**Background**

A service company installs and maintains transport lines in workshops, and builds and repairs the equipment itself. Its customers move pallets, tools and machine parts between halls along light rails that turn a corner. Ordinary carts can't take that corner, so loads are now transferred by forklift. The company needs a battery-powered rail transfer cart for curved track. It expects to build 40 a year.

**Goals**

- Carry 1,000 kg on a flat platform, with the load's centre up to 250 mm off the middle in any direction.
- Take a standard 1,200 × 800 mm pallet either way round.
- Travel both ways at up to about 19 m/min on level track.
- Drive for 4 hours on one charge.
- Be driven from the cart or by radio, never both at once.
- Stop within 0.3 m from full speed. Stop at the ends of the track and for an obstacle anywhere across the path. Have an emergency stop at each end.
- Let one fitter change the batteries from the side, with the load in place.

**Constraints**

- Rail: 15 kg/m light rail to GB/T 11264, 79.4 mm high, head 42.9 mm wide, at 820 mm between centres on the straight, laid within 2 mm.
- Bend: right-hand, about 1.7 m radius at the centre line. Its rails are not yet rolled, so their exact line can be set to suit the cart.
- Platform no more than 600 mm above the floor.
- Whole cart within 1.5 × 1.5 m in plan, and at least 40 mm above the floor everywhere except at the wheels.
- Cart no heavier than 600 kg, to suit the site hoists.
- 24 V supply, to suit the company's chargers. Charging without opening any cover.
- Dusty halls with occasional dripping water.
- Wearing parts replaceable on site with hand tools.

The designer's answer:

**What the load and the track ask**

I estimate the cart at 450 kg, so 1,450 kg or 14.2 kN stands on the rails. On a twisted track a stiff frame can rock on two diagonal wheels, which stand 562 mm from the middle. With the load 250 mm toward one of them, that wheel carries 9.8 × (0.5 + 250/1,124) + 2.2 = 9.3 kN. At a friction of 0.15 it resists steering with 1.4 kN. These two figures size the wheel units.

Rolling resistance at 1% is 142 N. Starting at 0.3 m/s² adds 435 N, so the drive must pull 577 N.

**Getting round the corner**

1. **Each wheel swivels on its own kingpin.** With kingpins 770 mm apart along the cart, the inner wheels must turn asin(385/1,300) = 17°. Fixed axles would force flanges against the rail at that angle. Two pivoting axles would turn less, but each would need a wide turntable in the middle to hold a load 250 mm to the side. Four separate housings keep the supports at the corners. Their stops stand at ±28°.

2. **The rails move closer in the bend.** Kingpins fixed 820 mm apart follow circles of about 2,088 and 1,291 mm radius there, only 797 mm apart. Sliding kingpins could absorb the difference, but two slides would have to move under full wheel load. The bend has yet to be rolled, so I lay its rails at 794 mm and ease each one in through larger arcs.

3. **Upright rollers guide plain wheels.** A flange would scrub in so tight a bend. Each housing has a roller pair 152 mm ahead of its kingpin and another behind. Both pairs on the right-hand housings stand 2 mm off the rail head and guide the frame. A left housing has one such pair, at its inner end, which steers it like a tiller. Its outer pair stands 8.5 and 18.5 mm clear as a guard, because a second close pair would bind on gauge errors. The studs slide in slots, so a fitter sets the gaps by hand.

**Carrying 9.3 kN through a swivel**

4. **Wheels.** They are 200 mm in diameter and 60 mm wide, in 42CrMo4. In the bend the inner wheel's centre runs 9 mm off the rail's middle, and the tread still covers the flat of the head. Each wheel is keyed and pressed on a C45 shaft between two self-aligning flange units with 30 mm bores, which are catalogue spares.

5. **Kingpins.** Each is a flanged C45 pin in two opposed 50 mm tapered roller bearings. The guide force acts about 275 mm below the lower bearing, and in the bend the wheel load stands 9 mm off the pin's axis: 1.4 kN × 275 mm plus 9.3 kN × 9 mm on a 50 mm pin gives 38 MPa. Even tripled for the notch at the shoulder, that stays below the 275 MPa yield of thick C45 bar. A plain bush would be simpler but would add friction to the steering. Shims under the frame bring all four wheels into one plane.

**Pulling without slipping**

6. **Both left wheels are driven.** One driven wheel under a centred load grips with 0.15 × 3.56 kN = 533 N, which is too little. Two wheels on one rail share a load that doesn't change when the frame rocks, and they need no differential. With the load 250 mm to the right they still grip with 0.15 × 4.12 kN = 618 N.

7. **Each driven wheel has a 250 W motor and a 50:1 gearbox.** The gearbox sits on the wheel's shaft and turns with the housing. 1.59 N m × 50 × 0.87 = 69 N m at each wheel, or 1,380 N in all. At 1,500 rpm the wheels turn at 30 rpm, which is 18.8 m/min. A spring-applied brake sits on each motor. A motor on the frame would need a joint through the swivel; here only cables flex.

**A low deck over tall wheel units**

8. **Long beams stand directly above the kingpins.** The deck is 1,200 mm square to suit the pallet, and 8 mm thick. Two 127 mm channels close against it to form boxes, and three 63.5 mm cross channels join them. If one cross beam took the whole 1,000 kg at its middle, 9,810 N × 693 mm / 4 over 11,900 mm³ gives 143 MPa, below the 235 MPa yield of S235. The lifting eyes leave about 950 mm between them for the pallet.

9. **The batteries lie behind a flap on the left.** Two 12 V, 100 Ah blocks slide out sideways. One bar and one wing nut hold them.

**Controls behind seals and a stop chain**

10. **A welded box without vents sits behind a recessed panel.** A vented box would run cooler but let in dust. Losses of 27 W through 0.66 m² at 5 W/m²K give a rise of 8 K. The charging socket has its own pocket, which drains outward.

11. **One stop chain holds the contactor and the brakes' supply.** Both emergency stops, the charger's contact and the panel/radio selector lie in it. Two limit switches, both near the front, and two obstacle sensors, one at each end, cut one direction each.

**Making 40 a year**

No piece justifies a mould or a pattern at this volume.

- Plates: laser-cut S235, mostly welded. Threads and fits that welding would distort are finished afterwards.
- Beams, duct, legs and pocket: sawn stock.
- Panel, hoods and battery box: laser cut and folded.
- Pins, hubs, shafts, wheels, rollers and studs: turned from bar, with bearing seats ground where the fit needs it.
- Bought: gearboxes, motors, brakes, bearings, batteries, switchgear, cables and rails.

**Cables**

Leads leave the control box through glands. Those for the rear run in a duct under the cross beams. Each motor's leads hang in a free loop beside the kingpin, long enough for both stops.

**Assembly and service**

1. Weld the frame upside down on the deck, then blast and paint it.
2. Weld the housings and roller brackets.
3. Press each wheel on its shaft, lift the set into its housing from below and fit the flange units.
4. Fit kingpin, bearings and hub, then the rollers.
5. Fit the electrics and close the control box.
6. Bolt the wheel units under the frame, with shims. Add gearboxes, then motors.
7. Fit batteries and flap, lower the cart on the rails and set the roller gaps.

Rollers, motors and batteries come off singly. A wheel needs the cart hoisted.

**Check against the brief**

- 1,000 kg, 250 mm off centre: to be tested. Kingpins and cross beams hold by calculation; the deck plate, long beams, housings, wheel shafts and wheel bearings are not worked out here and must be before release.
- Pallet: met, both ways round: its 800 mm side fits the 950 mm between the eyes.
- 19 m/min: met on the straight, 18.8 rounded. Starting in the bend with the load far to the right is to be tested, since the pull worked out above leaves out the bend's own resistance.
- 4 hours: met by calculation. Rolling takes 142 N × 0.314 m/s = 45 W. At 50% efficiency, with 43 W for the controls, that uses about 530 of 2,400 Wh.
- Panel or radio: met by the selector.
- Stop within 0.3 m: to be tested. The controlled ramp needs 0.16 m. The brakes need about 0.1 m, limited by grip, plus their delay.
- Track ends: not shown yet. The site must fit ramps for the switches, which aren't in the model, set back from each end by the tested stopping distance plus the cart's reach beyond the switches.
- Obstacles across the path: missed. Each end has one narrow beam, which doesn't cover the full width or look round the bend. Before release, a safety laser scanner must replace it at each end, low enough to see a person lying on the track, with a field across the whole path, bend included; its reach has to be worked out from the tested stopping distance.
- Emergency stops: missed. There is one at each end, but one fault can defeat it until their chain has its second channel.
- Batteries from the side: met with a lift table, since each block weighs 30 kg. If the load overhangs the left edge, where the open flap would stand, the flap can stay level: its 1.7 kg × 9.81 × 0.15 m = 2.5 N m is less than the 4 N m that one friction hinge holds.
- Bend: met only with eased, narrowed rails laid within 2 mm; the inner wheels then turn 17° of the 28° to their stops.
- Platform height: met, 510 mm of the 600 allowed.
- Plan size: met, 1,317 × 1,292 mm over hoods and switch levers. The scanners that replace the hoods may stand (1,500 − 1,200) / 2 = 150 mm beyond the deck.
- Floor clearance: met, 48 mm under the rollers, and 43 mm with their brackets set lowest, against the 40 asked.
- Mass: 450 kg estimated. Even 500 kg would pass the 600 kg limit; to be weighed.
- 24 V and charging from outside: met.
- Dust and drips: to be tested.
- Hand tools: met for rollers, motors and flange units; missed for wheels and swivel bearings, which need a press. Sites keep spare wheel units. Question to the buyer, to be answered before release: is exchanging a whole unit with hand tools and a hoist enough?

Three weak spots stay open. The cart has no sideways float, so a narrow spot in the track binds the rollers; the gauge at which they bind has to be worked out and the track measured against it. Grip exceeds the starting pull by only 7% with the load far to the right, and its friction is assumed. The controller's start ramp must therefore drop to 0.2 m/s², which cuts the pull to 142 + 290 = 432 N. The interlock board is uncoated and relies on the box's seals; it must get a protective coating.

The fourth is the gravest. The stop chain has a single channel, so one fault can defeat an emergency stop. Before release, a second, monitored channel, with a second break contact in each stop button, must cut the motors and the brakes' supply through its own contactor; its room in the control box has to be worked out. The model doesn't yet have this second channel or the laser scanners: it still has the single channel and the narrow beams.

design.py (build123d, millimetres) builds the pieces and their assembly, and ends with product, the parts list, where each made piece names the folder of its shop programs. Its other words: bodies: what moves as one, the first standing still; joins: how the copies of a body hold; joints: a tree, each at 0 in the pose drawn; stops: copies that meet at the end of a range; couples: gears, screws, belts and cables; cables: drawn only; order: each copy with the way it comes from, and how far; show: about six seconds of the product at work; stands: false if it is held, hung or bolted down; mounted: what a wall, door or bench holds; carries: the load of its use; yearly: how many are made in a year; spec: the ratings, loads, sizes and flows of such a product; drives: what moves each axis; tools: tool points with their payload; unit: two parts of one bought reducer or screw. Part 1 of 3:

FILE: design.py
"""Battery rail transfer cart for curved track: deck 1200 x 1200, payload 1000 kg, 24 V, 19 m/min.

x runs across the track, y along it with the control panel toward -y, z up from the floor under the rails.
"""
import math

from build123d import *


# ---------------------------------------------------------------- stock and fits
T_SHEET, T_SKIN, T_MOUNT, T_BRACKET, T_DECK, T_PLATE, T_TOP, T_PAD = 1.9, 3.42, 4.76, 6.35, 7.94, 9.53, 12.7, 15.88
R_SHEET, R_SKIN = 2, 4  # inner bend radii
SNUG, PRESS, SLIDE, SLIP, EASY = 0.015, 0.03, 0.02, 0.04, 0.2  # M7 bore, press seat, g6 journal, pilot, pilot in a welded piece
CLEAR = {3: 3.4, 4: 4.5, 5: 5.5, 6: 6.6, 8: 9, 10: 11, 12: 13.5, 16: 17.5}

# ---------------------------------------------------------------- track: light rail 15 kg/m, GB/T 11264
RAIL_H, RAIL_HEAD, RAIL_WEB, RAIL_X, RAIL_START = 79.4, 42.9, 8.3, 410, -1300
# Four fixed kingpins need the rails 26 closer in the bend than on the straight. Each rail is rolled to its own row of arcs, which ease it into the bend,
# and the outer one follows the left wheels' path within 4. Every bend on site, of either hand, is eased and narrowed like this at both ends, and laid within 2
INNER_R, BEND_GAUGE, INNER_SWEEP, OUTER_SWEEP = 1300, 794, 127, 113
OUTER_R = INNER_R + BEND_GAUGE
INNER_BEND = (1580, [(5000, 4.5), (2200, 18), (1570, 37), (INNER_R, INNER_SWEEP)])  # the y at which it begins; each arc's radius and the heading at its end
OUTER_BEND = (1450, [(10000, 1.5), (4400, 7.5), (2870, 21.5), (2330, 43.5), (OUTER_R, OUTER_SWEEP)])
FISH_HOLES, FISH_Z, SEAM_Y, SEAM_W, SEAM_DEPTH = (50, 150), 36, 1640, 4, 1

# ---------------------------------------------------------------- wheel unit, measured from the wheel's centre
PIVOT_Y, SWIVEL = 385, 28
WHEEL_D, WHEEL_W, WHEEL_BORE, WHEEL_HOLE, WHEEL_PCD, WHEEL_HOLES = 200, 60, 42, 25, 124, 8
WHEEL_PRESS = 0.06  # an s6 seat in the ground bore keeps the wheel against its collar
AXLE_Z = RAIL_H + WHEEL_D / 2
HOUSE_W, HOUSE_L, HOUSE_BELOW, HOUSE_ABOVE = 200, 250, 87, 109
HOUSE_TOP = HOUSE_ABOVE + T_TOP
BRG_D, BRG_SIDE, BRG_PITCH, BRG_FOOT, BRG_H = 30, 108, 83, 13, 31  # self-aligning flange unit UCF 206
RING_D, RING_FROM, RING_TO, RING_SCREW_Z, RING_SCREWS = 40.4, 2.1, 40.2, 35.2, (60, -60)  # its inner ring and set screws
BRG_BOLTS = [(x, y) for x in (-BRG_PITCH / 2, BRG_PITCH / 2) for y in (-BRG_PITCH / 2, BRG_PITCH / 2)]
COLLAR_D, BODY_D, AXLE_GATE, SHOULDER_X, SHAFT_END = 50, 40, 56, 101.5, 143
WHEEL_KEY, STUB_KEY, MOTOR_KEY = (12, 8, 45, 5), (8, 7, 70, 4), (5, 5, 20, 3)  # DIN 6885 A: width, height, length, depth in the shaft
STUB_KEY_X, MOTOR_KEY_X, KEY_ROOF = 195, 329, 0.3
END_WINDOW = (84, 130)
BRACKET_H, SHELF_W, GUSSET_TOP, GUSSET_FOOT = 185, 46, 8, 44
BOLT_X, BOLT_Z, BOLT_SPAN, BRACKET_LIFT = 62, 17, 58, 5  # the bracket's slots let it rise or sink by BRACKET_LIFT
BRACKET_BOLTS = [(s * BOLT_X, BOLT_Z + t * BOLT_SPAN / 2) for t in (-1, 1) for s in (-1, 1)]
BRACKET_Y = HOUSE_L / 2 + T_BRACKET
ROLLER_D, ROLLER_H, ROLLER_Y, SLOT_FROM, SLOT_TO = 50, 36, 152, 38, 83
ROLLER_FOOT_D, ROLLER_FOOT_H = 46, 12  # stepped back below the rail's head
# Six pairs stand 2 from each flank of the rail's head. The four on the right guide the frame; the one at the inner end of each left housing steers it like a tiller,
# with 0.75 degrees of play each way all along the track. The pair at its outer end stands back as a guard, so that an error of gauge doesn't bind.
ROLLERS_CLOSE, ROLLERS_GUARD = (-48.4, 48.4), (-65, 55)
RB_D, RB_OD, RB_W, RB_SPAN, ROLLER_BORE = 15, 32, 9, 32, 28  # 6002-2RS
SPACER_D, SPACER_BORE, SPACER_L = 19.05, 15.75, RB_SPAN - 2 * RB_W
STUD_M, STUD_UP, STUD_THREAD, STUD_COLLAR_D, STUD_COLLAR_H, STUD_NECK = 10, 38, 30, 22, 8, 18.5
STUD_KEY_D, STUD_KEY_H, STUD_FLATS = 16, 5, 10.4  # the flats slide in the shelf's slot and hold the stud against the spanner
CLIP_D, CLIP_T, CLIP_GROOVE = 14.3, 1, 1.1  # DIN 471 15 x 1

# ---------------------------------------------------------------- swivel
KP_D, KP_OD, KP_W = 50, 80, 20  # 32010 X
KP_FLANGE_D, KP_FLANGE_T, KP_PILOT, KP_PILOT_L, KP_PCD = 100, 14, 25, 10, 80
KP_M, KP_PITCH, KP_NUT_H, KP_WASHER_T, KP_RELIEF = 20, 1.5, 20, 4, 3.15
SEAL_D, SEAL_W = 60, 8  # DIN 3760 60 x 80 x 8
HUB_GAP, HUB_D, HUB_L, HUB_FLANGE_D, HUB_FLANGE_T = 28, 100, 92, 156, 16
HUB_PILOT, HUB_PILOT_L, HUB_WAIST, HUB_LOWER, HUB_UPPER = 90, 9, 72, 32, 56
HUB_BOLTS = [(x, y) for x in (-53, 53) for y in (-37, 37)]  # a straight driver reaches them between wheel and cheek
SHIM_T = T_SHEET  # each hub's shim is picked from 0.46 to 3.42 until all four wheels bear on a level track
NIPPLE_Z = (HUB_LOWER + HUB_UPPER) / 2
KP_SEAT, KP_NUT_Z = HUB_GAP + HUB_LOWER - KP_W, HUB_GAP + HUB_UPPER + KP_W
KP_STEP, KP_TOP = KP_SEAT + KP_W + 2, KP_NUT_Z + KP_WASHER_T + KP_NUT_H + 3
STOP_D, STOP_R, STOP_SHANK, STOP_SLOT, ACCESS_D = 25.4, 100, 16, 31, 26
PAD_W, PAD_NOSE = 170, 125
PAD_Z = AXLE_Z + HOUSE_TOP + HUB_GAP + HUB_L + SHIM_T

# ---------------------------------------------------------------- drive, along the axis of each left wheel
RATIO, MOTOR_UP = 50, 35
TORQUE_Y, TORQUE_Z, TORQUE_D, TORQUE_L, TORQUE_SHANK, TORQUE_TAP = 90, 62, 25.4, 42, 16, 20  # the posts that take the gearbox's torque
GEAR_BOLTS = [(-TORQUE_Y, TORQUE_Z), (TORQUE_Y, TORQUE_Z)]
BUSH_D, BUSH_L, BUSH_SLEEVE, BUSH_WASHER_T = 25, 20, 24, 2.5
GEAR_FOOT_X = HOUSE_W / 2 + TORQUE_L + (BUSH_SLEEVE - BUSH_L) / 2
GEAR_CASE_X, GEAR_BARREL_X, GEAR_FLANGE_X, GEAR_TOP = 186, 275, 345, 100
# The shaft runs through the whole hollow output, with anti-fretting paste. Its end screw (40 N m, 20 kN) clamps the output and the inner ring
# of the flange unit against the shaft's shoulder, so the gearbox can neither creep nor rock; the bushes take its torque only.
OUTPUT_D, OUTPUT_NECK, OUTPUT_NECK_L, OUTPUT_TO = 50, 45, 8, 262
OUTPUT_FROM, GEAR_BOSS_X = HOUSE_W / 2 + RING_TO, OUTPUT_TO - 1
STUB_END, STUB_SHOULDER = OUTPUT_TO - 2, HOUSE_W / 2 + RING_FROM
END_WASHER_D, END_M, END_TAP = 42, 10, 24
B5_D, B5_T, B5_PCD, B5_PILOT, B5_HOLE, MOTOR_SHAFT = 160, 10, 130, 110, 10, 14  # IEC 71 B5 flange FF130, with four plain holes
MOTOR_D, MOTOR_END, BRAKE_D, BRAKE_L, BRAKE_PCD = 104, 485, 84, 34, 68
LEAD_X, LEAD_Z, CLAMP_X, CLAMP_Z, CLAMP_SCREW_Y, CLAMP_H = 410, 124, 165, 130, 28, 40
MOTOR_LEADS = {"power": (10, -13, 72), "hall": (5, 1, 52), "brake": (5, 13, 41)}  # cable diameter, place in the clamp, reach of its loop

# ---------------------------------------------------------------- frame; heights "UP" count from the skirts' lower edge, but SWITCH_UP from the leg's lower end and SENSOR_UP from HOOD_UP
DECK, SKIRT, SKIRT_H = 1200, 590, 192
BEAM_W, BEAM_H, BEAM_T, CROSS_W, CROSS_T, CROSS_Y, RIB_H, VENT_D = 127, 63.5, 6.35, 38.1, 4.8, 230, 150, 8
BEAM_Z = PAD_Z + T_PAD
UNDER = BEAM_Z + BEAM_H
DECK_Z, SKIRT_Z, INSIDE = UNDER + T_DECK, UNDER - SKIRT_H, SKIRT - T_SKIN
CROSS_L, RIB_L = 2 * RAIL_X - BEAM_W, INSIDE - RAIL_X - BEAM_W / 2
EYE_X, EYE_Y, EYE_M, EYE_TURNS = 508, 520, 16, (55, -10, -30, 15)  # DIN 580 M16
BOSS_D, BOSS_L = 38.1, 25
LEG_W, LEG_T, LEG_L, LEG_Y = 41.275, 4.8, 345, -515
SWITCH_X, SWITCH_UP, SWITCH_T, SWITCH_HOLES, LEVER_DOWN = 20, 44, 25, [(-10.5, 28), (10.5, -28)], 45
OUTLET_Y, OUTLET_UP, OUTLET_M = -545, 32, 12
PANEL_X, PANEL_UP, PANEL_W, PANEL_H, PANEL_SCREWS = -72, 109, 440, 124, (420, 104)
PAN_W, PAN_H, PAN_DEPTH, PAN_ROOM, PAN_SEAM = 396, 78, 39, 7, 0.2
DEVICE_X = {"isolator": -156, "power": -101, "stop": -50, "direction": 12, "speed": 82, "meter": 154}
DEVICE_HOLE = {"isolator": 14, "power": 22.3, "stop": 22.3, "direction": 22.3, "speed": 10.3, "meter": 52.3}
ISOLATOR_SCREW, ISOLATOR_L, ISOLATOR_STUD, BLOCK_L, POT_L, METER_L, KNOB_SCREW_Z = 25, 75, 14, 45, 20, 42, 15
WINDOW_X, WINDOW_UP, WINDOW_W, WINDOW_H = 234, 113, 40, 76
SOCKET_W, SOCKET_H, SOCKET_L, SOCKET_UP, SOCKET_PROUD = 22, 47, 64, 120, 4
TAB_L, SOCKET_HOLES = 54, [(24, 0), (44, 0)]  # in the rib between the two poles
SOCKET_X = WINDOW_X + WINDOW_W / 2 - 1
POCKET_X, POCKET_W, POCKET_H, POCKET_L, POCKET_T, POCKET_R, PLUG_D = 238, 63.5, 88.9, 90, 3, 6, 10  # shuts the window off from the control box
POCKET_UP = WINDOW_UP - WINDOW_H / 2 - POCKET_T + POCKET_H / 2  # its floor is level with the window's sill, so that it drains outward
POCKET_GLAND_X = SOCKET_X - SOCKET_W / 2 - POCKET_X
POCKET_GLANDS = {"plus": (24, 16), "minus": (-4, 16), "pilot": (-30, 12)}  # height, thread
HOOD_X, HOOD_UP, HOOD_W, HOOD_H, HOOD_L, HOOD_PLATE, HOOD_SCREWS = -438, 63, 72, 60, 65, (102, 68), (90, 38)
SENSOR_X, SENSOR_UP, SENSOR_L, SENSOR_SCREW = -9, -4, 55, 15
ALARM_X, ALARM_UP, ALARM_SCREW, ALARM_T = -150, 96, 48, 5  # seen from behind
STOP_BOX_W, STOP_BOX_L, STOP_BOX_T, STOP_LID_SCREWS = 72, 68, 2.5, 60  # round the rear stop button's contacts
ANTENNA_Y, ANTENNA_UP, WHIP_L = -130, 25, 160

# ---------------------------------------------------------------- battery box and flap
BOX_W, BOX_Z, BOX_L, BOX_BACK = 380, 180, 370, 360
BOX_H = BEAM_Z - BOX_Z
FLAP_W, FLAP_GAP, HINGE_UP, HINGE_Y, HINGE_L, HINGE_OFF, FLAP_OPEN = 368, 2, 161, 130, 66, 5, 180
HINGE_Z, LEAF_HOLES = SKIRT_Z + HINGE_UP, [(14, -22), (14, 22)]
LATCH_Y, LATCH_UP, LATCH_M, LATCH_FLATS, LATCH_L, CAM_T = 150, 23, 16, 14, 15, 3
BATTERY_L, BATTERY_W, BATTERY_H, BATTERY_X, BATTERY_Y = 330, 172, 214, 192, 92  # 12 V 100 Ah block
POST_X, POST_Y, POST_H, LINK_W, BOOT_D, BOOT_H = -140, 45, 6, 20, 26, 10
TIE_X, TIE_L, BAR_W, BAR_NOSE, BAR_SLIDE, TONGUE_W, TONGUE_L = -103, 260, 50, 15, 16, 30, 14
# The bar is a lever that touches the lids only with its pad, over their middle: blocks 3 higher or lower tilt it by 1 degree and move the wing nut by 5.
CUSHION_L, CUSHION_T, CUSHION_SQUEEZE, TONGUE_ROOM = 60, 8, 0.4, 6
BAR_UP = CUSHION_T - CUSHION_SQUEEZE
FEED_X, FEED_Z, GROMMET_D = (-276, -246), 418, 14  # battery leads, plus and minus

# ---------------------------------------------------------------- control box behind the panel
# It is welded tight all round and has no vents: 27 W of losses leave through 0.66 m2 of steel at a rise of 8 K.
CASE_X, CASE_Y, CASE_H = 300, -260, 146
CASE_Z, CASE_L, CASE_MID = UNDER - CASE_H, INSIDE + CASE_Y, (CASE_Y - INSIDE) / 2
WELD_NUT = {4: (9, 3.5, 6), 5: (9, 4, 7)}  # DIN 929: across flats, height, pilot hole
HATCH_W, HATCH_L, HATCH_R, COVER_LAP, SCREW_LAP = 500, 260, 5, 26, 18  # the opening in its floor, and how far beyond it the cover ends and its screws stand
GASKET_LAP, GASKET_W, GASKET_T, COVER_GAP = 1, 10, 6, WELD_NUT[5][1]  # the cover seats on its weld nuts, with the foam squeezed by a third
GLAND_Z = 390
LEFT_GLANDS = {"power": (-288, 16), "hall": (-318, 12), "brake": (-344, 12), "sensor": (-505, 12), "limit": (-535, 12)}  # y, thread
RIGHT_GLANDS = {"limit": (-445, 12)}
GEAR_Y, GEAR_PLATE, GEAR_POSTS, GEAR_POST_D, GEAR_POST_L = -362, (490, 150), (320, 120), 19.05, 15
GEAR_Z = UNDER - GEAR_POST_L - T_MOUNT
CONTACTOR_X, CONTROLLER_X, BOARD_X, RECEIVER_X = -190, -80, 85, 208
CONTACTOR_HOLES, RECEIVER_HOLES, AERIAL_PORT = [(0, -31), (0, 31)], [(0, -54), (0, 54)], (12, 25)
CONTROLLER_HOLES = [(x, y) for x in (-68, 68) for y in (-42, 42)]
CONTROLLER_PORTS = {"plus": (-45, -12), "minus": (-45, -37), "motor": (-5, -32), "rear motor": (38, -32), "hall": (22, -6), "rear hall": (48, -6),
                    "signal": (45, 20), "speed": (5, 34)}
BOARD_W, BOARD_H, BOARD_T, PILLAR_H = 160, 100, 1.6, 10
BOARD_HOLES = [(x, s * y) for x, y in ((-75, 45), (0, 27), (75, 45)) for s in (-1, 1)]
FRONT_ROW = {"supply": -62, "sensor": -45, "limit left": -28, "power": -13, "stop": 2, "direction": 17, "meter": 32, "pilot": 45, "limit right": 58}
REAR_ROW = {"coil": -62, "rear brake": -49, "controller": -30, "rear stop": -11, "brake": 2, "alarm": 17, "radio": 36, "rear sensor": 59}
SOCKETS = {name: (x, y) for row, y in ((FRONT_ROW, 40), (REAR_ROW, -40)) for name, x in row.items()}
WAYS = {name: {"power": 3, "direction": 3, "sensor": 4, "rear sensor": 4, "controller": 5, "radio": 5}.get(name, 2) for name in SOCKETS}
PLUG_PITCH, HEADER_H, PLUG_H = 3.81, 9.2, 21
REAR_GLANDS = {"power": (CONTROLLER_X + CONTROLLER_PORTS["rear motor"][0], 16), "hall": (-6, 12), "antenna": (200, 12),
               **{name: (BOARD_X + REAR_ROW[name], 12) for name in ("rear brake", "rear stop", "alarm", "rear sensor")}}  # x, thread

# ---------------------------------------------------------------- cable way to the rear
DUCT_X, DUCT_FROM, DUCT_W, DUCT_H, DUCT_T, DUCT_R = 45, -110, 76.2, 25.4, 2.1, 4.2
DUCT_Z = BEAM_Z - DUCT_H / 2
LANES = {"power": -26, "hall": -13, "rear brake": -3, "rear stop": 7, "alarm": 17, "rear sensor": 27}
REAR_STOP_X = -DUCT_X - LANES["rear stop"]  # seen from behind: in line with its lead
HANGER_Y, HANGER_W, HANGER_H = 314, 100, 134
HANGER_GLANDS = [(-LEFT_GLANDS[name][0], LEFT_GLANDS[name][1]) for name in MOTOR_LEADS]

UP = (Align.CENTER, Align.CENTER, Align.MIN)
DOWN = (Align.CENTER, Align.CENTER, Align.MAX)
FOOT = (Align.CENTER, Align.MIN)


# ================================================================ sketches that several pieces share
def ring_of(pcd, count=4, start=45):
    """Hole centres on a pitch circle."""
    return [(pcd / 2 * math.cos(a), pcd / 2 * math.sin(a)) for a in (math.radians(start + 360 * k / count) for k in range(count))]


def corners_of(w, h):
    """Hole centres on a rectangle."""
    return [(x, y) for x in (-w / 2, w / 2) for y in (-h / 2, h / 2)]


def chamfered(corners):
    """(diameter, z) points of a turned outline; a third number is the chamfer at that corner."""
    points = []
    for k, (d, z, *edge) in enumerate(corners):
        if not edge:
            points.append((d, z))
            continue
        for d2, z2, *_ in (corners[k - 1], corners[(k + 1) % len(corners)]):
            share = edge[0] / math.hypot((d2 - d) / 2, z2 - z)
            points.append((d + (d2 - d) * share, z + (z2 - z) * share))
    return points


def half_section(corners):
    """The section that a round piece is revolved from."""
    with BuildSketch(Plane.XZ) as sketch:
        with BuildLine():
            Polyline([(d / 2, z) for d, z in chamfered(corners)], close=True)
        make_face()
    return sketch.sketch


def folded_u(plane, width, height, t, r):
    """Section of a sheet folded to a U, by its outer sizes."""
    with BuildSketch(plane) as sketch:
        RectangleRounded(width, 2 * height, r + t, align=FOOT)
        with Locations((0, t)):
            RectangleRounded(width - 2 * t, 2 * height, r, align=FOOT, mode=Mode.SUBTRACT)
        Rectangle(width, height, align=FOOT, mode=Mode.INTERSECT)
    return sketch.sketch


def keyway_top(bore, key):
    """Distance from a hub's axis to the roof of its keyway."""
    return bore / 2 - key[3] + key[1] + KEY_ROOF


def keyed_bore(plane, bore, key):
    """A hub's bore with its keyway toward the plane's x."""
    with BuildSketch(plane) as sketch:
        Circle(bore / 2)
        Rectangle(keyway_top(bore, key), key[0], align=(Align.MIN, Align.CENTER))
    return sketch.sketch


def keyseat(d, key, z):
    """Floor of a keyseat on the +x side of a shaft along z."""
    with BuildSketch(Plane((d / 2 - key[3], 0, z), (0, 0, 1), (1, 0, 0))) as sketch:
        SlotOverall(key[2], key[0])
    return sketch.sketch


# ================================================================ frame weldment
def make_deck():
    with BuildPart() as part:
        with BuildSketch():
            RectangleRounded(DECK, DECK, 5)
            with GridLocations(2 * EYE_X, 2 * EYE_Y, 2, 2):
                Circle(CLEAR[EYE_M] / 2, mode=Mode.SUBTRACT)
        extrude(amount=T_DECK)
    return part.part


HOOD_TAPS = [(HOOD_X + x, HOOD_UP + y) for x, y in corners_of(*HOOD_SCREWS)]


def make_front_skirt():
    with BuildPart() as part:
        with BuildSketch():
            Rectangle(2 * SKIRT, SKIRT_H, align=FOOT)
            with Locations((PANEL_X, PANEL_UP)):
                RectangleRounded(PAN_W + 2 * PAN_ROOM, PAN_H + 2 * PAN_ROOM, 6, mode=Mode.SUBTRACT)
                with Locations(corners_of(*PANEL_SCREWS)):
                    Circle(WELD_NUT[4][2] / 2, mode=Mode.SUBTRACT)
            with Locations((WINDOW_X, WINDOW_UP)):
                RectangleRounded(WINDOW_W, WINDOW_H, 2, mode=Mode.SUBTRACT)
            with Locations((HOOD_X + SENSOR_X, HOOD_UP + SENSOR_UP)):
                SlotCenterToCenter(2 * SENSOR_SCREW, 12, rotation=90, mode=Mode.SUBTRACT)  # for the sensor's screws and lead
        extrude(amount=T_SKIN)
        with Locations(HOOD_TAPS):
            Hole(3 / 2)
    return part.part


ALARM_TAPS = [(ALARM_X, ALARM_UP + s * ALARM_SCREW) for s in (-1, 1)]


def make_rear_skirt():  # with a second sensor, a second stop button and the running alarm
    with BuildPart() as part:
        with BuildSketch():
            Rectangle(2 * SKIRT, SKIRT_H, align=FOOT)
            with Locations((HOOD_X + SENSOR_X, HOOD_UP + SENSOR_UP)):
                SlotCenterToCenter(2 * SENSOR_SCREW, 12, rotation=90, mode=Mode.SUBTRACT)
            with Locations((REAR_STOP_X, PANEL_UP)):
                Circle(DEVICE_HOLE["stop"] / 2, mode=Mode.SUBTRACT)
            with Locations((ALARM_X, ALARM_UP)):
                Circle(6, mode=Mode.SUBTRACT)
        extrude(amount=T_SKIN)
        with Locations(HOOD_TAPS):
            Hole(3 / 2)
        with Locations(ALARM_TAPS):
            Hole(4 / 2)
    return part.part


def side_skirt():
    with BuildPart() as part:
        with BuildSketch():
            Rectangle(2 * INSIDE, SKIRT_H, align=FOOT)
            with Locations((OUTLET_Y, OUTLET_UP)):
                Circle(OUTLET_M / 2 + 0.15, mode=Mode.SUBTRACT)
        extrude(amount=T_SKIN)
    return part.part


def make_right_skirt():
    blank = side_skirt()
    with BuildPart() as part:
        add(blank)
        with Locations((ANTENNA_Y, ANTENNA_UP)):
            Hole(8.3 / 2)
    return part.part


HINGE_TAPS = [(s * HINGE_Y + y, HINGE_UP + z) for s in (-1, 1) for z, y in LEAF_HOLES]


def make_left_skirt():
    blank = side_skirt()
    with BuildPart() as part:
        add(blank)
        with BuildSketch():
            RectangleRounded(FLAP_W + 2 * FLAP_GAP, 2 * HINGE_UP + FLAP_GAP, 3)
        extrude(amount=T_SKIN, mode=Mode.SUBTRACT)
        with Locations(HINGE_TAPS):
            Hole(3 / 2)
    return part.part


def make_long_beam():  # channel, closed to a box by the deck
    with BuildPart() as part:
        with BuildSketch(Plane.XZ):
            Rectangle(BEAM_W, BEAM_H, align=FOOT)
            with Locations((0, BEAM_T)):
                Rectangle(BEAM_W - 2 * BEAM_T, BEAM_H, align=FOOT, mode=Mode.SUBTRACT)
        extrude(amount=INSIDE, both=True)
        Hole(VENT_D / 2)
    return part.part


def make_cross_beam():
    with BuildPart() as part:
        with BuildSketch(Plane.XZ):
            Rectangle(BEAM_H, CROSS_W, align=FOOT)
            with Locations((0, CROSS_T)):
                Rectangle(BEAM_H - 2 * CROSS_T, CROSS_W, align=FOOT, mode=Mode.SUBTRACT)
        extrude(amount=CROSS_L / 2, both=True)
    return part.part


def make_rib():  # corners snipped for the seams that run past
    snip = 10
    with BuildPart() as part:
        with BuildSketch():
            Polygon((0, -BEAM_H), (RIB_L - 20, -RIB_H), (RIB_L, -RIB_H), (RIB_L, -snip), (RIB_L - snip, 0), (snip, 0), (0, -snip), align=None)
        extrude(amount=T_SKIN)
    return part.part


def make_cable_duct():
    with BuildPart() as part:
        with BuildSketch():
            RectangleRounded(DUCT_W, DUCT_H, DUCT_R)
            RectangleRounded(DUCT_W - 2 * DUCT_T, DUCT_H - 2 * DUCT_T, DUCT_R - DUCT_T, mode=Mode.SUBTRACT)
        extrude(amount=CROSS_Y - DUCT_FROM)
    return part.part


def make_cable_hanger():  # its glands grip the rear motor's leads ahead of their loop
    with BuildPart() as part:
        with BuildSketch() as sketch:
            Rectangle(HANGER_W, HANGER_H, align=(Align.CENTER, Align.MAX))
            fillet(sketch.vertices().group_by(Axis.Y)[0], 10)
            for y, m in HANGER_GLANDS:
                with Locations((y - HANGER_Y, GLAND_Z - UNDER)):
                    Circle(m / 2 + 0.15, mode=Mode.SUBTRACT)
        extrude(amount=T_SKIN)
    return part.part


def make_pivot_pad():
    with BuildPart() as part:
        with BuildSketch():
            with Locations((0, -PAD_W / 2)):
                RectangleRounded(PAD_W, PAD_W / 2 + PAD_NOSE, 12, align=FOOT)
        extrude(amount=T_PAD)
        Hole(HUB_PILOT / 2)
        with Locations(HUB_BOLTS):
            Hole(12 / 2)
        with Locations((0, STOP_R)):
            Hole(STOP_SHANK / 2)
    return part.part


STOP_L = HUB_GAP + HUB_L + SHIM_T + T_TOP - 3
STOP_PIN = [(0, -STOP_L), (STOP_D, -STOP_L, 1.5), (STOP_D, 0), (STOP_SHANK - SLIP, 0), (STOP_SHANK - SLIP, T_PAD - 1, 1), (0, T_PAD - 1)]


def make_stop_pin():
    with BuildPart() as part:
        revolve(half_section(STOP_PIN), Axis.Z)
    return part.part


def tapped_boss(d, length, m):
    with BuildPart() as part:
        Cylinder(d / 2, length, align=UP)
        Hole(m / 2)
    return part.part


def make_eye_boss():
    return tapped_boss(BOSS_D, BOSS_L, EYE_M)


def make_gear_post():
    return tapped_boss(GEAR_POST_D, GEAR_POST_L, 6)


def leg_taps(side):
    return [(side * (SWITCH_X + x), 0, SWITCH_UP + z) for x, z in SWITCH_HOLES]


def switch_leg(side):
    """An angle with one flange on the side skirt and the other facing forward."""
    with BuildPart() as part:
        with BuildSketch():
            corner = (Align.MIN if side > 0 else Align.MAX, Align.MIN)
            Rectangle(LEG_W, LEG_T, align=corner)
            Rectangle(LEG_T, LEG_W, align=corner)
        extrude(amount=LEG_L)
        with Locations([Location(p, (90, 0, 0)) for p in leg_taps(side)]):
            Hole(4 / 2)
    return part.part


def make_left_leg():
    return switch_leg(-1)


def make_right_leg():
    return switch_leg(1)


def make_socket_tab():
    with BuildPart() as part:
        Box(TAB_L, SOCKET_H, T_DECK, align=(Align.MIN, Align.CENTER, Align.MIN))
        with Locations(SOCKET_HOLES):
            Hole(4 / 2)
    return part.part


POCKET_HOLES = [(-POCKET_W / 2, SOCKET_UP - POCKET_UP + z, -depth) for depth, z in SOCKET_HOLES]


def make_socket_pocket():
    with BuildPart() as part:
        with BuildSketch():
            RectangleRounded(POCKET_W, POCKET_H, POCKET_R)
            RectangleRounded(POCKET_W - 2 * POCKET_T, POCKET_H - 2 * POCKET_T, POCKET_R - POCKET_T, mode=Mode.SUBTRACT)
        extrude(amount=-POCKET_L)
        with Locations([Location(at, (0, -90, 0)) for at in POCKET_HOLES]):
            Hole(PLUG_D / 2, POCKET_T)  # the driver's way to the socket's screws, plugged afterwards
    return part.part


def make_pocket_back():  # tapped for its glands, which need no nuts
    with BuildPart() as part:
        with BuildSketch():
            RectangleRounded(POCKET_W + 10, POCKET_H + 10, POCKET_R)
        extrude(amount=T_DECK)
        for z, m in POCKET_GLANDS.values():
            with Locations((POCKET_GLAND_X, z)):
                Hole(m / 2)
    return part.part


# ================================================================ battery box
TIE_HOLE = (BATTERY_X + TIE_X, 0)
SILL = (T_SKIN - T_SHEET, FLAP_W - 12)  # the floor runs on by so much, so wide, and stops the flap flush with the skirt
CAM_SLOT = (LATCH_L - T_SKIN + CAM_T / 2, LATCH_Y, 46, CAM_T + 2)  # x, y, length, width


def make_battery_box():
    with BuildPart() as part:
        extrude(folded_u(Plane.YZ, BOX_W, BOX_H, T_SKIN, R_SKIN), BOX_L)
        Box(*SILL, T_SKIN, align=(Align.MAX, Align.CENTER, Align.MIN))
        with BuildSketch():
            with Locations(TIE_HOLE):
                Circle(CLEAR[8] / 2)
            with Locations(CAM_SLOT[:2]):
                SlotOverall(*CAM_SLOT[2:], rotation=90)  # the latch's cam drops into it
        extrude(amount=T_SKIN, mode=Mode.SUBTRACT)
        with BuildSketch(Plane.XZ.offset(BOX_W / 2)):
            with Locations([(INSIDE + x, FEED_Z - BOX_Z) for x in FEED_X]):
                Circle(GROMMET_D / 2)
        extrude(amount=-T_SKIN, mode=Mode.SUBTRACT)
    return part.part


def make_box_back():
    with BuildPart() as part:
        with BuildSketch() as sketch:
            Rectangle(BOX_W - 2 * T_SKIN, BOX_H - T_SKIN, align=FOOT)
            fillet(sketch.vertices().group_by(Axis.Y)[0], R_SKIN + 1)
            with Locations((0, BATTERY_H + BAR_UP + T_PLATE)):
                Rectangle(TONGUE_W + 2, T_PLATE + TONGUE_ROOM, align=(Align.CENTER, Align.MAX), mode=Mode.SUBTRACT)  # the battery bar's tongue pivots under its roof
        extrude(amount=T_SKIN)
    return part.part


FLAP_HOLES = [(s * HINGE_Y + y, HINGE_Z - BOX_Z - z) for s in (-1, 1) for z, y in LEAF_HOLES]


def make_flap():
    with BuildPart() as part:
        with BuildSketch():
            RectangleRounded(FLAP_W, HINGE_Z - FLAP_GAP / 2 - BOX_Z, 3, align=FOOT)
            with Locations(FLAP_HOLES):
                Circle(CLEAR[3] / 2, mode=Mode.SUBTRACT)
        extrude(amount=T_SHEET)
        with BuildSketch():
            with Locations((LATCH_Y, LATCH_UP)):
                Circle(LATCH_M / 2 + 0.15)
                Rectangle(LATCH_FLATS + 0.3, 2 * LATCH_M, mode=Mode.INTERSECT)
        extrude(amount=T_SHEET, mode=Mode.SUBTRACT)
    return part.part


def make_battery_bar():  # hooks into the back wall; one wing nut near the flap draws it down
    back = BOX_BACK - BATTERY_X - 1
    with BuildPart() as part:
        with BuildSketch():
            with Locations((back, 0)):
                RectangleRounded(back - TIE_X + BAR_NOSE, BAR_W, 5, align=(Align.MAX, Align.CENTER))
                RectangleRounded(2 * TONGUE_L, TONGUE_W, 5)
            with Locations((TIE_X + BAR_SLIDE / 2, 0)):
                SlotCenterToCenter(BAR_SLIDE, CLEAR[8], mode=Mode.SUBTRACT)
            with Locations((TIE_X + BAR_SLIDE, -BAR_W / 2)):
                SlotCenterToCenter(BAR_W, CLEAR[10], rotation=90, mode=Mode.SUBTRACT)  # the tie bolt enters from the side
        extrude(amount=T_PLATE)
    return part.part


def make_battery_pad():
    with BuildPart() as part:
        with BuildSketch():
            RectangleRounded(CUSHION_L, BAR_W, 3)
        extrude(amount=CUSHION_T)
    return part.part


def make_battery_link():
    pitch = 2 * (BATTERY_Y - POST_Y)
    with BuildPart() as part:
        with BuildSketch():
            SlotCenterToCenter(pitch, LINK_W)
            with GridLocations(pitch, 0, 2, 1):
                Circle(CLEAR[8] / 2, mode=Mode.SUBTRACT)
        extrude(amount=T_SHEET)
    return part.part


# ================================================================ control box, panel and hood
REAR_W = 2 * (CASE_X - T_SKIN)
REAR_HOLES = [(x, FEED_Z - CASE_Z, 16.3) for x in FEED_X] + [(x, GLAND_Z - CASE_Z, m + 0.3) for x, m in REAR_GLANDS.values()]


def side_holes(side):
    """Gland holes of a side wall: x, y, diameter."""
    return [(side * (CASE_MID - y), GLAND_Z - CASE_Z, m + 0.3) for y, m in (RIGHT_GLANDS if side > 0 else LEFT_GLANDS).values()]


def case_wall(length, holes):
    """A wall of the control box, with its glands' holes."""
    with BuildPart() as part:
        Box(length, CASE_H, T_SKIN, align=(*FOOT, Align.MIN))
        for x, y, d in holes:
            with Locations((x, y)):
                Hole(d / 2)
    return part.part


def make_left_wall():
    return case_wall(CASE_L, side_holes(-1))


def make_right_wall():
    return case_wall(CASE_L, side_holes(1))


def make_rear_wall():
    return case_wall(REAR_W, REAR_HOLES)


COVER_HOLES = [(u * (HATCH_W / 2 + SCREW_LAP), v * (HATCH_L / 2 + SCREW_LAP)) for u in (-1, -0.5, 0, 0.5, 1) for v in (-1, 0, 1) if v or abs(u) == 1]


def round_hatch(lap):
    """Width, length and corner radius of the outline that lies so far beyond the hatch."""
    return HATCH_W + 2 * lap, HATCH_L + 2 * lap, HATCH_R + lap / 4


def make_cover_ledge():  # one flat frame, so that the gasket crosses no joint
    with BuildPart() as part:
        with BuildSketch():
            Rectangle(REAR_W, CASE_L - T_SKIN)
            RectangleRounded(*round_hatch(0), mode=Mode.SUBTRACT)
            with Locations(COVER_HOLES):
                Circle(WELD_NUT[5][2] / 2, mode=Mode.SUBTRACT)
        extrude(amount=T_SKIN)
    return part.part


def make_case_cover():  # for service it is lowered, moved 70 to the right and drawn out rearward over the motor
    with BuildPart() as part:
        with BuildSketch():
            RectangleRounded(*round_hatch(COVER_LAP))
            with Locations(COVER_HOLES):
                Circle(CLEAR[5] / 2, mode=Mode.SUBTRACT)
        extrude(amount=T_SHEET)
    return part.part


def make_cover_gasket():  # self-adhesive closed-cell foam, drawn at its free thickness
    with BuildPart() as part:
        with BuildSketch():
            RectangleRounded(*round_hatch(GASKET_LAP + GASKET_W))
            RectangleRounded(*round_hatch(GASKET_LAP), mode=Mode.SUBTRACT)
        extrude(amount=GASKET_T)
    return part.part


GEAR_TAPS = {4: [(at + x, y) for at, holes in ((CONTACTOR_X, CONTACTOR_HOLES), (CONTROLLER_X, CONTROLLER_HOLES), (RECEIVER_X, RECEIVER_HOLES)) for x, y in holes],
             3: [(BOARD_X + x, y) for x, y in BOARD_HOLES]}


def make_gear_plate():
    with BuildPart() as part:
        with BuildSketch():
            RectangleRounded(*GEAR_PLATE, 5)
            with Locations(corners_of(*GEAR_POSTS)):
                Circle(CLEAR[6] / 2, mode=Mode.SUBTRACT)
        extrude(amount=T_MOUNT)
        for m, places in GEAR_TAPS.items():
            with Locations(places):
                Hole(m / 2)
    return part.part


def make_interlock_board():
    with BuildPart() as part:
        Box(BOARD_W, BOARD_H, BOARD_T, align=UP)
        with Locations(BOARD_HOLES):
            Hole(3.2 / 2)
    return part.part


def make_panel_frame():  # bedded on the skirt with a sealant that doesn't set
    with BuildPart() as part:
        with BuildSketch():
            RectangleRounded(PANEL_W, PANEL_H, 10)
            RectangleRounded(PAN_W, PAN_H, R_SHEET, mode=Mode.SUBTRACT)
            with Locations(corners_of(*PANEL_SCREWS)):
                Circle(CLEAR[4] / 2, mode=Mode.SUBTRACT)
        extrude(amount=T_SHEET)
    return part.part


PAN_HOLES = [(DEVICE_X[n], 0, DEVICE_HOLE[n]) for n in DEVICE_X] + [(DEVICE_X["isolator"], s * ISOLATOR_SCREW, CLEAR[4]) for s in (-1, 1)]


def make_panel_pan():  # its sides meet at the corners, which are welded shut
    with BuildPart() as part:
        extrude(folded_u(Plane.YZ, PAN_H + 2 * T_SHEET, PAN_DEPTH, T_SHEET, R_SHEET), PAN_W / 2 - R_SHEET, both=True)
        extrude(folded_u(Plane.XZ, PAN_W + 2 * T_SHEET, PAN_DEPTH, T_SHEET, R_SHEET), PAN_H / 2 - R_SHEET, both=True)
        with BuildSketch(Plane.XY.offset(PAN_DEPTH)):
            with GridLocations(0, PAN_H + T_SHEET, 1, 2):
                Rectangle(PAN_W - 2 * PAN_SEAM, T_SHEET)
            with GridLocations(PAN_W + T_SHEET, 0, 2, 1):
                Rectangle(T_SHEET, PAN_H - 2 * PAN_SEAM)
        extrude(amount=R_SHEET + T_SHEET - PAN_DEPTH)
        for x, y, d in PAN_HOLES:
            with Locations((x, y)):
                Hole(d / 2)
    return part.part


def make_hood():
    with BuildPart() as part:
        extrude(folded_u(Plane.XZ, HOOD_W, HOOD_H, T_SHEET, R_SHEET), HOOD_L / 2, both=True)
    return part.part


def make_hood_plate():
    with BuildPart() as part:
        with BuildSketch():
            RectangleRounded(*HOOD_PLATE, 2)
            with Locations(corners_of(*HOOD_SCREWS) + [(SENSOR_X, SENSOR_UP + s * SENSOR_SCREW) for s in (-1, 1)]):
                Circle(CLEAR[3] / 2, mode=Mode.SUBTRACT)
            with Locations((SENSOR_X, SENSOR_UP)):
                Circle(4.5, mode=Mode.SUBTRACT)  # the sensor's lead
        extrude(amount=T_SKIN)
    return part.part


# ================================================================ wheel housing and roller bracket
def make_cheek():
    with BuildPart() as part:
        with BuildSketch():
            with Locations((0, -HOUSE_BELOW)):
                Rectangle(HOUSE_L, HOUSE_BELOW + HOUSE_ABOVE, align=FOOT)
                SlotCenterToCenter(2 * HOUSE_BELOW, AXLE_GATE, rotation=90, mode=Mode.SUBTRACT)  # the wheel goes in from below, ready pressed on its shaft
        extrude(amount=T_PLATE)
        with Locations(BRG_BOLTS):
            Hole(10 / 2)
    return part.part


def make_drive_cheek():
    blank = make_cheek()
    with BuildPart() as part:
        add(blank)
        with Locations(GEAR_BOLTS):
            Hole(TORQUE_SHANK / 2)
    return part.part


TORQUE_IN, M10_CORE, M10_RUN_OUT = 8, 8.5, 7
TORQUE_POST = [(0, -TORQUE_IN), (TORQUE_SHANK - EASY, -TORQUE_IN, 1), (TORQUE_SHANK - EASY, 0), (TORQUE_D, 0), (TORQUE_D, TORQUE_L, 1), (0, TORQUE_L)]


def blind_m10(face, depth):
    """Section of an M10 thread in an end face, with its drill's run-out and point."""
    tip = face - depth - M10_RUN_OUT
    return half_section([(0, tip), (M10_CORE, tip + 0.3 * M10_CORE), (M10_CORE, face - depth), (10, face - depth), (10, face), (0, face)])


def make_torque_post():
    with BuildPart() as part:
        revolve(half_section(TORQUE_POST), Axis.Z)
        revolve(blind_m10(TORQUE_L, TORQUE_TAP), Axis.Z, mode=Mode.SUBTRACT)
    return part.part


def make_end_wall():
    with BuildPart() as part:
        with BuildSketch():
            with Locations((0, -HOUSE_BELOW)):
                Rectangle(HOUSE_W - 2 * T_PLATE, HOUSE_BELOW + HOUSE_ABOVE, align=FOOT)
            with Locations((0, (HOUSE_ABOVE - HOUSE_BELOW) / 2)):
                RectangleRounded(*END_WINDOW, 15, mode=Mode.SUBTRACT)
        extrude(amount=T_TOP)
        with Locations(BRACKET_BOLTS):
            Hole(10 / 2)
    return part.part


def make_top_plate():
    half = SWIVEL - math.degrees((STOP_SLOT - STOP_D) / 2 / STOP_R)
    with BuildPart() as part:
        with BuildSketch():
            Rectangle(HOUSE_W, HOUSE_L)
            with BuildLine(mode=Mode.PRIVATE) as path:
                CenterArc((0, 0), STOP_R, 90 - half, 2 * half)
            SlotArc(path.edge(), STOP_SLOT, mode=Mode.SUBTRACT)  # its ends are the swivel's stops
            with Locations(HUB_BOLTS):
                Circle(ACCESS_D / 2, mode=Mode.SUBTRACT)  # the driver's way to the hub's screws
        extrude(amount=T_TOP)
        Hole(KP_PILOT / 2)
        with Locations(ring_of(KP_PCD, start=0)):
            Hole(10 / 2)
    return part.part


def make_bracket_plate():
    with BuildPart() as part:
        with BuildSketch():
            with Locations((0, -HOUSE_BELOW)):
                Rectangle(HOUSE_W, BRACKET_H, align=FOOT)
            with Locations((0, BOLT_Z)), GridLocations(2 * BOLT_X, 0, 2, 1):
                SlotCenterToCenter(BOLT_SPAN + 2 * BRACKET_LIFT, CLEAR[10], rotation=90, mode=Mode.SUBTRACT)
        extrude(amount=T_BRACKET)
    return part.part


def make_roller_shelf():  # both faces stay bare of paint round the slots, so that the studs are clamped steel on steel
    with BuildPart() as part:
        with BuildSketch():
            Rectangle(HOUSE_W, SHELF_W, align=FOOT)
            with Locations((0, ROLLER_Y - BRACKET_Y)), GridLocations(SLOT_FROM + SLOT_TO, 0, 2, 1):
                SlotCenterToCenter(SLOT_TO - SLOT_FROM, CLEAR[STUD_M], mode=Mode.SUBTRACT)
        extrude(amount=T_PLATE)
    return part.part


def make_gusset():
    height, snip = BRACKET_H - T_PLATE, 6
    with BuildPart() as part:
        with BuildSketch():
            Polygon((snip, 0), (GUSSET_FOOT, 0), (GUSSET_TOP, height), (0, height), (0, snip), align=None)
        extrude(amount=T_BRACKET)
    return part.part


ROLLER_OUT = [(ROLLER_FOOT_D, -ROLLER_H, 2), (ROLLER_FOOT_D, ROLLER_FOOT_H - ROLLER_H), (ROLLER_D, ROLLER_FOOT_H - ROLLER_H, 1.5), (ROLLER_D, 0, 1)]
ROLLER_SEAT = RB_OD - SNUG
ROLLER_IN = [(ROLLER_SEAT, 0, 0.6), (ROLLER_SEAT, -RB_W), (ROLLER_BORE, -RB_W), (ROLLER_BORE, RB_W - RB_SPAN), (ROLLER_SEAT, RB_W - RB_SPAN), (ROLLER_SEAT, -ROLLER_H, 0.6)]


def make_guide_roller():
    with BuildPart() as part:
        revolve(half_section(ROLLER_OUT + ROLLER_IN), Axis.Z)
    return part.part


def make_roller_spacer():
    with BuildPart() as part:
        Cylinder(SPACER_D / 2, SPACER_L, align=UP)
        Hole(SPACER_BORE / 2)
    return part.part


CLIP_Z = -STUD_COLLAR_H - RB_SPAN
STUD_END = CLIP_Z - 3.5
STUD = [(0, STUD_END), (RB_D - SLIDE, STUD_END, 0.6), (RB_D - SLIDE, -STUD_COLLAR_H), (STUD_NECK, -STUD_COLLAR_H), (STUD_NECK, 1 - STUD_COLLAR_H),
        (STUD_COLLAR_D, 1 - STUD_COLLAR_H), (STUD_COLLAR_D, 0), (STUD_KEY_D, 0), (STUD_KEY_D, STUD_KEY_H, 0.5), (STUD_M, STUD_KEY_H), (STUD_M, STUD_UP, 1), (0, STUD_UP)]


def make_roller_stud():
    with BuildPart() as part:
        revolve(half_section(STUD), Axis.Z)
        with BuildSketch(Plane.XY.offset(CLIP_Z)):
            Circle(RB_D)
            Circle(CLIP_D / 2, mode=Mode.SUBTRACT)
        extrude(amount=-CLIP_GROOVE, mode=Mode.SUBTRACT)
        with GridLocations(0, STUD_FLATS + 5, 1, 2):
            Box(STUD_KEY_D, 5, STUD_KEY_H, align=UP, mode=Mode.SUBTRACT)
    return part.part


# ================================================================ wheel, shafts and bearing seats
WHEEL_OUT = [(WHEEL_D, -WHEEL_W / 2, 3), (WHEEL_D, WHEEL_W / 2, 3)]
WHEEL_IN = [(WHEEL_BORE, WHEEL_W / 2, 1), (WHEEL_BORE, -WHEEL_W / 2, 1)]


def make_wheel():
    with BuildPart() as part:
        revolve(half_section(WHEEL_OUT + WHEEL_IN), Axis.Z)
        extrude(keyed_bore(Plane.XY, WHEEL_BORE, WHEEL_KEY), WHEEL_W, both=True, mode=Mode.SUBTRACT)
        with Locations(ring_of(WHEEL_PCD, WHEEL_HOLES)):
            Hole(WHEEL_HOLE / 2)
    return part.part


JOURNAL, WHEEL_SEAT = BRG_D - SLIDE, WHEEL_BORE + WHEEL_PRESS


def shaft_outline(shoulder, end):
    """Journal, collar, wheel seat, body, journal. The journals slide into the flange units, whose set screws locate the shaft."""
    collar, lead = -WHEEL_W / 2, WHEEL_W / 2 - 1
    return [(0, -SHAFT_END), (JOURNAL, -SHAFT_END, 1), (JOURNAL, -SHOULDER_X), (COLLAR_D, -SHOULDER_X, 1), (COLLAR_D, collar), (WHEEL_SEAT, collar), (WHEEL_SEAT, lead, 0.4),
            (BODY_D, lead), (BODY_D, shoulder, 1), (JOURNAL, shoulder), (JOURNAL, end, 1), (0, end)]


def make_idle_shaft():
    with BuildPart() as part:
        revolve(half_section(shaft_outline(SHOULDER_X, SHAFT_END)), Axis.Z)
        extrude(keyseat(WHEEL_BORE, WHEEL_KEY, 0), 10, mode=Mode.SUBTRACT)
    return part.part

def make_drive_shaft():
    with BuildPart() as part:
        revolve(half_section(shaft_outline(STUB_SHOULDER, STUB_END)), Axis.Z)
        extrude(keyseat(WHEEL_BORE, WHEEL_KEY, 0), 10, mode=Mode.SUBTRACT)
        extrude(keyseat(BRG_D, STUB_KEY, STUB_KEY_X), 10, mode=Mode.SUBTRACT)
        revolve(blind_m10(STUB_END, END_TAP), Axis.Z, mode=Mode.SUBTRACT)
    return part.part


def make_end_washer():
    with BuildPart() as part:
        Cylinder(END_WASHER_D / 2, T_PLATE, align=UP)
        Hole(CLEAR[END_M] / 2)
    return part.part


# The lower cone is pressed on; the upper one slides, so that the nut sets the preload and can back it off.
KP_LOWER, KP_UPPER, KP_RELIEF_D = KP_D + PRESS, KP_D - SLIDE, KP_M - 1.6 * KP_PITCH
KINGPIN = [(0, -KP_PILOT_L), (KP_PILOT - SLIP, -KP_PILOT_L, 1), (KP_PILOT - SLIP, 0), (KP_FLANGE_D, 0), (KP_FLANGE_D, KP_FLANGE_T, 1),
           (SEAL_D, KP_FLANGE_T), (SEAL_D, KP_SEAT, 1), (KP_LOWER, KP_SEAT), (KP_LOWER, KP_STEP), (KP_UPPER, KP_STEP + 2), (KP_UPPER, KP_NUT_Z - 1, 1),
           (KP_M, KP_NUT_Z - 1), (KP_M, KP_TOP, 1.2), (0, KP_TOP)]


def make_kingpin():
    with BuildPart() as part:
        revolve(half_section(KINGPIN), Axis.Z)
        with BuildSketch(Plane.XY.offset(KP_NUT_Z - 1)):
            Circle(KP_D)
            Circle(KP_RELIEF_D / 2, mode=Mode.SUBTRACT)
        extrude(amount=KP_RELIEF, mode=Mode.SUBTRACT)
        with Locations(ring_of(KP_PCD, start=0)):
            Hole(CLEAR[10] / 2)
    return part.part


HUB_END, HUB_SEAT = HUB_L + HUB_PILOT_L, KP_OD - PRESS
HUB_OUT = [(HUB_D, 0, 1), (HUB_D, HUB_L - HUB_FLANGE_T), (HUB_FLANGE_D, HUB_L - HUB_FLANGE_T, 1), (HUB_FLANGE_D, HUB_L), (HUB_PILOT - EASY, HUB_L), (HUB_PILOT - EASY, HUB_END, 1)]
HUB_IN = [(HUB_SEAT, HUB_END, 1), (HUB_SEAT, HUB_UPPER), (HUB_WAIST, HUB_UPPER), (HUB_WAIST, HUB_LOWER), (HUB_SEAT, HUB_LOWER), (HUB_SEAT, 0, 1)]


def make_swivel_hub():
    with BuildPart() as part:
        revolve(half_section(HUB_OUT + HUB_IN), Axis.Z)
        with Locations(HUB_BOLTS):
            Hole(CLEAR[12] / 2)
        with BuildSketch(Plane.XZ):
            with Locations((0, NIPPLE_Z)):
                Circle(6 / 2)  # grease nipple
        extrude(amount=HUB_D, mode=Mode.SUBTRACT)
    return part.part


def make_hub_shim():
    with BuildPart() as part:
        with BuildSketch():
            Circle(HUB_FLANGE_D / 2)
            Circle(HUB_PILOT / 2 + 0.5, mode=Mode.SUBTRACT)
            with Locations(HUB_BOLTS):
                Circle(CLEAR[12] / 2, mode=Mode.SUBTRACT)
        extrude(amount=SHIM_T)
    return part.part


# ================================================================ bought: track
def on_rail(bend, along):
    """The place so far along a rail from y = 0, with its y along the rail."""
    start, arcs = bend
    place, rest, heading = Pos(0, min(along, start)), max(along - start, 0), 0
    for radius, end in arcs:
        turn = min(math.degrees(rest / radius), end - heading)
        place = place * Location((radius, 0, 0), (0, 0, -turn)) * Pos(-radius, 0)
        rest, heading = rest - radius * math.radians(turn), heading + turn
    return place


def rail(bend, fish_holes=()):
    """A straight that eases into a right-hand bend."""
    (along, arcs), heading = bend, 0
    with BuildSketch(Plane.XZ) as section:
        with BuildLine():
            half = Polyline((0, 0), (RAIL_H / 2, 0), (RAIL_H / 2, 5.5), (RAIL_WEB / 2, 14), (RAIL_WEB / 2, RAIL_H - 22), (RAIL_HEAD / 2, RAIL_H - 18), (RAIL_HEAD / 2, RAIL_H), (0, RAIL_H))
            mirror(half, Plane.YZ)
        make_face()
        fillet(section.vertices().group_by(Axis.Y)[-1].filter_by(lambda v: abs(v.X) > 1), 8)
    with BuildSketch(Plane.XZ) as seam:
        Rectangle(2 * RAIL_H, 3 * RAIL_H)
        add(offset(section.sketch_local, -SEAM_DEPTH, kind=Kind.INTERSECTION, mode=Mode.PRIVATE), mode=Mode.SUBTRACT)
    with BuildPart() as part:
        extrude(on_rail(bend, along) * section.sketch, along - RAIL_START, dir=(0, -1, 0))
        for radius, end in arcs:
            place = on_rail(bend, along)
            revolve(place * section.sketch, Axis((place * Pos(radius, 0)).position, (0, 0, -1)), end - heading)
            along, heading = along + radius * math.radians(end - heading), end
        extrude(on_rail(bend, SEAM_Y) * seam.sketch, SEAM_W, mode=Mode.SUBTRACT)
        for back in fish_holes:
            with Locations(on_rail(bend, along - back) * Location((0, 0, FISH_Z), (0, 90, 0))):
                Cylinder(10, RAIL_H, mode=Mode.SUBTRACT)
    return part.part


def make_outer_rail():
    return rail(OUTER_BEND, FISH_HOLES)


def make_inner_rail():
    return rail(INNER_BEND)


# ================================================================ bought: fasteners and bearings
def round_part(corners):
    with BuildPart() as part:
        revolve(half_section(corners), Axis.Z)
    return part.part


def make_ring(bore, d, width):
    return round_part([(bore, 0), (d, 0), (d, width), (bore, width)])


def make_cap_screw(m, length):
    head, key = {4: (7, 3), 5: (8.5, 4), 6: (10, 5), 10: (16, 8), 12: (18, 10)}[m]
    with BuildPart() as part:
        revolve(half_section([(0, -length), (m, -length, 0.5), (m, 0), (head, 0), (head, m, m / 10), (0, m)]), Axis.Z)
        with BuildSketch(Plane.XY.offset(m)):
            RegularPolygon(key / 2, 6, major_radius=False)
        extrude(amount=-0.55 * m, mode=Mode.SUBTRACT)
    return part.part


def make_hex_bolt(m, length):
    flats, head = {8: (13, 5.3), 10: (16, 6.4)}[m]
    with BuildPart() as part:
        with BuildSketch():
            RegularPolygon(flats / 2, 6, major_radius=False)
        extrude(amount=head)
        revolve(half_section([(0, -length), (m, -length, 0.6), (m, 0), (0, 0)]), Axis.Z)
    return part.part


def make_washer_bolt():
    """M10 x 25 with a captive washer, whose underside is z = 0."""
    bolt = make_hex_bolt(10, 25)
    with BuildPart() as part:
        with Locations((0, 0, 2)):
            add(bolt)
        Cylinder(10, 2, align=UP)
    return part.part


def make_pan_screw(m, length):
    d, head = {3: (5.6, 2.4), 4: (8, 3.1), 5: (9.5, 3.7)}[m]
    with BuildPart() as part:
        revolve(half_section([(0, -length), (m, -length, 0.4), (m, 0), (d, 0), (d, 0.45 * head), (0.6 * d, head), (0, head)]), Axis.Z)
        with Locations(Location((0, 0, head)), Location((0, 0, head), (0, 0, 90))):
            Box(d / 2, m / 5, head, mode=Mode.SUBTRACT)
    return part.part


def make_set_screw(m, length):
    with BuildPart() as part:
        revolve(half_section([(0, -length), (m, -length, 0.5), (m, 0), (0, 0)]), Axis.Z)
        with BuildSketch():
            RegularPolygon(m / 4, 6, major_radius=False)
        extrude(amount=-0.6 * m, mode=Mode.SUBTRACT)
    return part.part


def make_nut(m, flats, height):
    with BuildPart() as part:
        with BuildSketch():
            RegularPolygon(flats / 2, 6, major_radius=False)
            Circle(m / 2, mode=Mode.SUBTRACT)
        extrude(amount=height)
    return part.part


def make_lock_nut(m, flats, height, ring):
    body = make_nut(m, flats, height)
    with BuildPart() as part:
        add(body)
        revolve(half_section([(m, height), (0.94 * flats, height), (0.94 * flats, height + ring, ring / 3), (m, height + ring)]), Axis.Z)
    return part.part


def make_wing_nut():
    with BuildPart() as part:
        Cone(8, 6.4, 10.4, align=UP)
        with BuildSketch(Plane.XZ):
            Polygon((-5, 3.7), (5, 3.7), (20, 18.4), (13.6, 20.8), (5, 10), (-5, 10), (-13.6, 20.8), (-20, 18.4), align=None)
        extrude(amount=1.6, both=True)
        Hole(8 / 2)
    return part.part


def make_flange_unit():  # the cast housing with its outer ring, seals and grease nipple
    with BuildPart() as part:
        with BuildSketch():
            RectangleRounded(BRG_SIDE, BRG_SIDE, (BRG_SIDE - BRG_PITCH) / 2)
            Circle(29, mode=Mode.SUBTRACT)
            with Locations(BRG_BOLTS):
                Circle(6, mode=Mode.SUBTRACT)
        extrude(amount=BRG_FOOT)
        revolve(half_section([(RING_D + 0.4, 8.5), (84, 8.5), (78, BRG_H, 2), (58, BRG_H), (58, 27.5), (RING_D + 0.4, 27.5)]), Axis.Z)
        with Locations(Location((0, 44, 21), (90, 0, 0))):
            Cylinder(3.25, 14)
    return part.part


def make_insert_ring():
    with BuildPart() as part:
        revolve(half_section([(BRG_D, RING_FROM), (RING_D, RING_FROM), (RING_D, RING_TO, 0.5), (BRG_D, RING_TO)]), Axis.Z)
        with Locations([Rot(0, 0, a) * Location((0, 0, RING_SCREW_Z), (0, 90, 0)) for a in RING_SCREWS]):
            Cylinder(3, RING_D, align=UP, mode=Mode.SUBTRACT)
    return part.part


def make_torque_bush():
    proud = (BUSH_SLEEVE - BUSH_L) / 2
    return round_part([(10.2, 0), (16, 0), (16, proud), (BUSH_D, proud, 0.5), (BUSH_D, proud + BUSH_L, 0.5), (16, proud + BUSH_L), (16, BUSH_SLEEVE), (10.2, BUSH_SLEEVE)])


def make_cone():
    return round_part([(KP_D, 0), (70, 0), (63, KP_W), (KP_D, KP_W)])


def make_cup():
    return round_part([(69.3, 4.5), (KP_OD, 4.5), (KP_OD, KP_W), (63.1, KP_W)])


def make_lip_seal():
    return round_part([(KP_OD, 0), (KP_OD, SEAL_W), (KP_OD - 4, SEAL_W), (KP_OD - 4, 2), (SEAL_D + 5, 2), (SEAL_D + 5, SEAL_W - 1), (SEAL_D + 2, SEAL_W - 1), (SEAL_D, SEAL_W - 3), (SEAL_D + 2, 0)])


def make_circlip():
    with BuildPart() as part:
        with BuildSketch():
            Circle(9.3)
            Circle(CLIP_D / 2, mode=Mode.SUBTRACT)
            Rectangle(2, 10, align=FOOT, mode=Mode.SUBTRACT)
        extrude(amount=CLIP_T)
    return part.part


def make_key(key):
    with BuildPart() as part:
        with BuildSketch():
            SlotOverall(key[2], key[0])
        extrude(amount=key[1])
    return part.part


def make_grease_nipple():
    with BuildPart() as part:
        revolve(half_section([(0, -6), (6, -6), (6, 3), (4.5, 5), (6.5, 8), (4, 10.5), (0, 10.5)]), Axis.Z)
        with BuildSketch():
            RegularPolygon(3.5, 6, major_radius=False)
        extrude(amount=3)
    return part.part


def make_lifting_eye():
    with BuildPart() as part:
        revolve(half_section([(0, -27), (EYE_M, -27, 1), (EYE_M, 0), (35, 0), (35, 3), (22, 11), (0, 11)]), Axis.Z)
        with Locations(Location((0, 0, 32), (90, 0, 0))):
            Torus(24.5, 6.5)
    return part.part
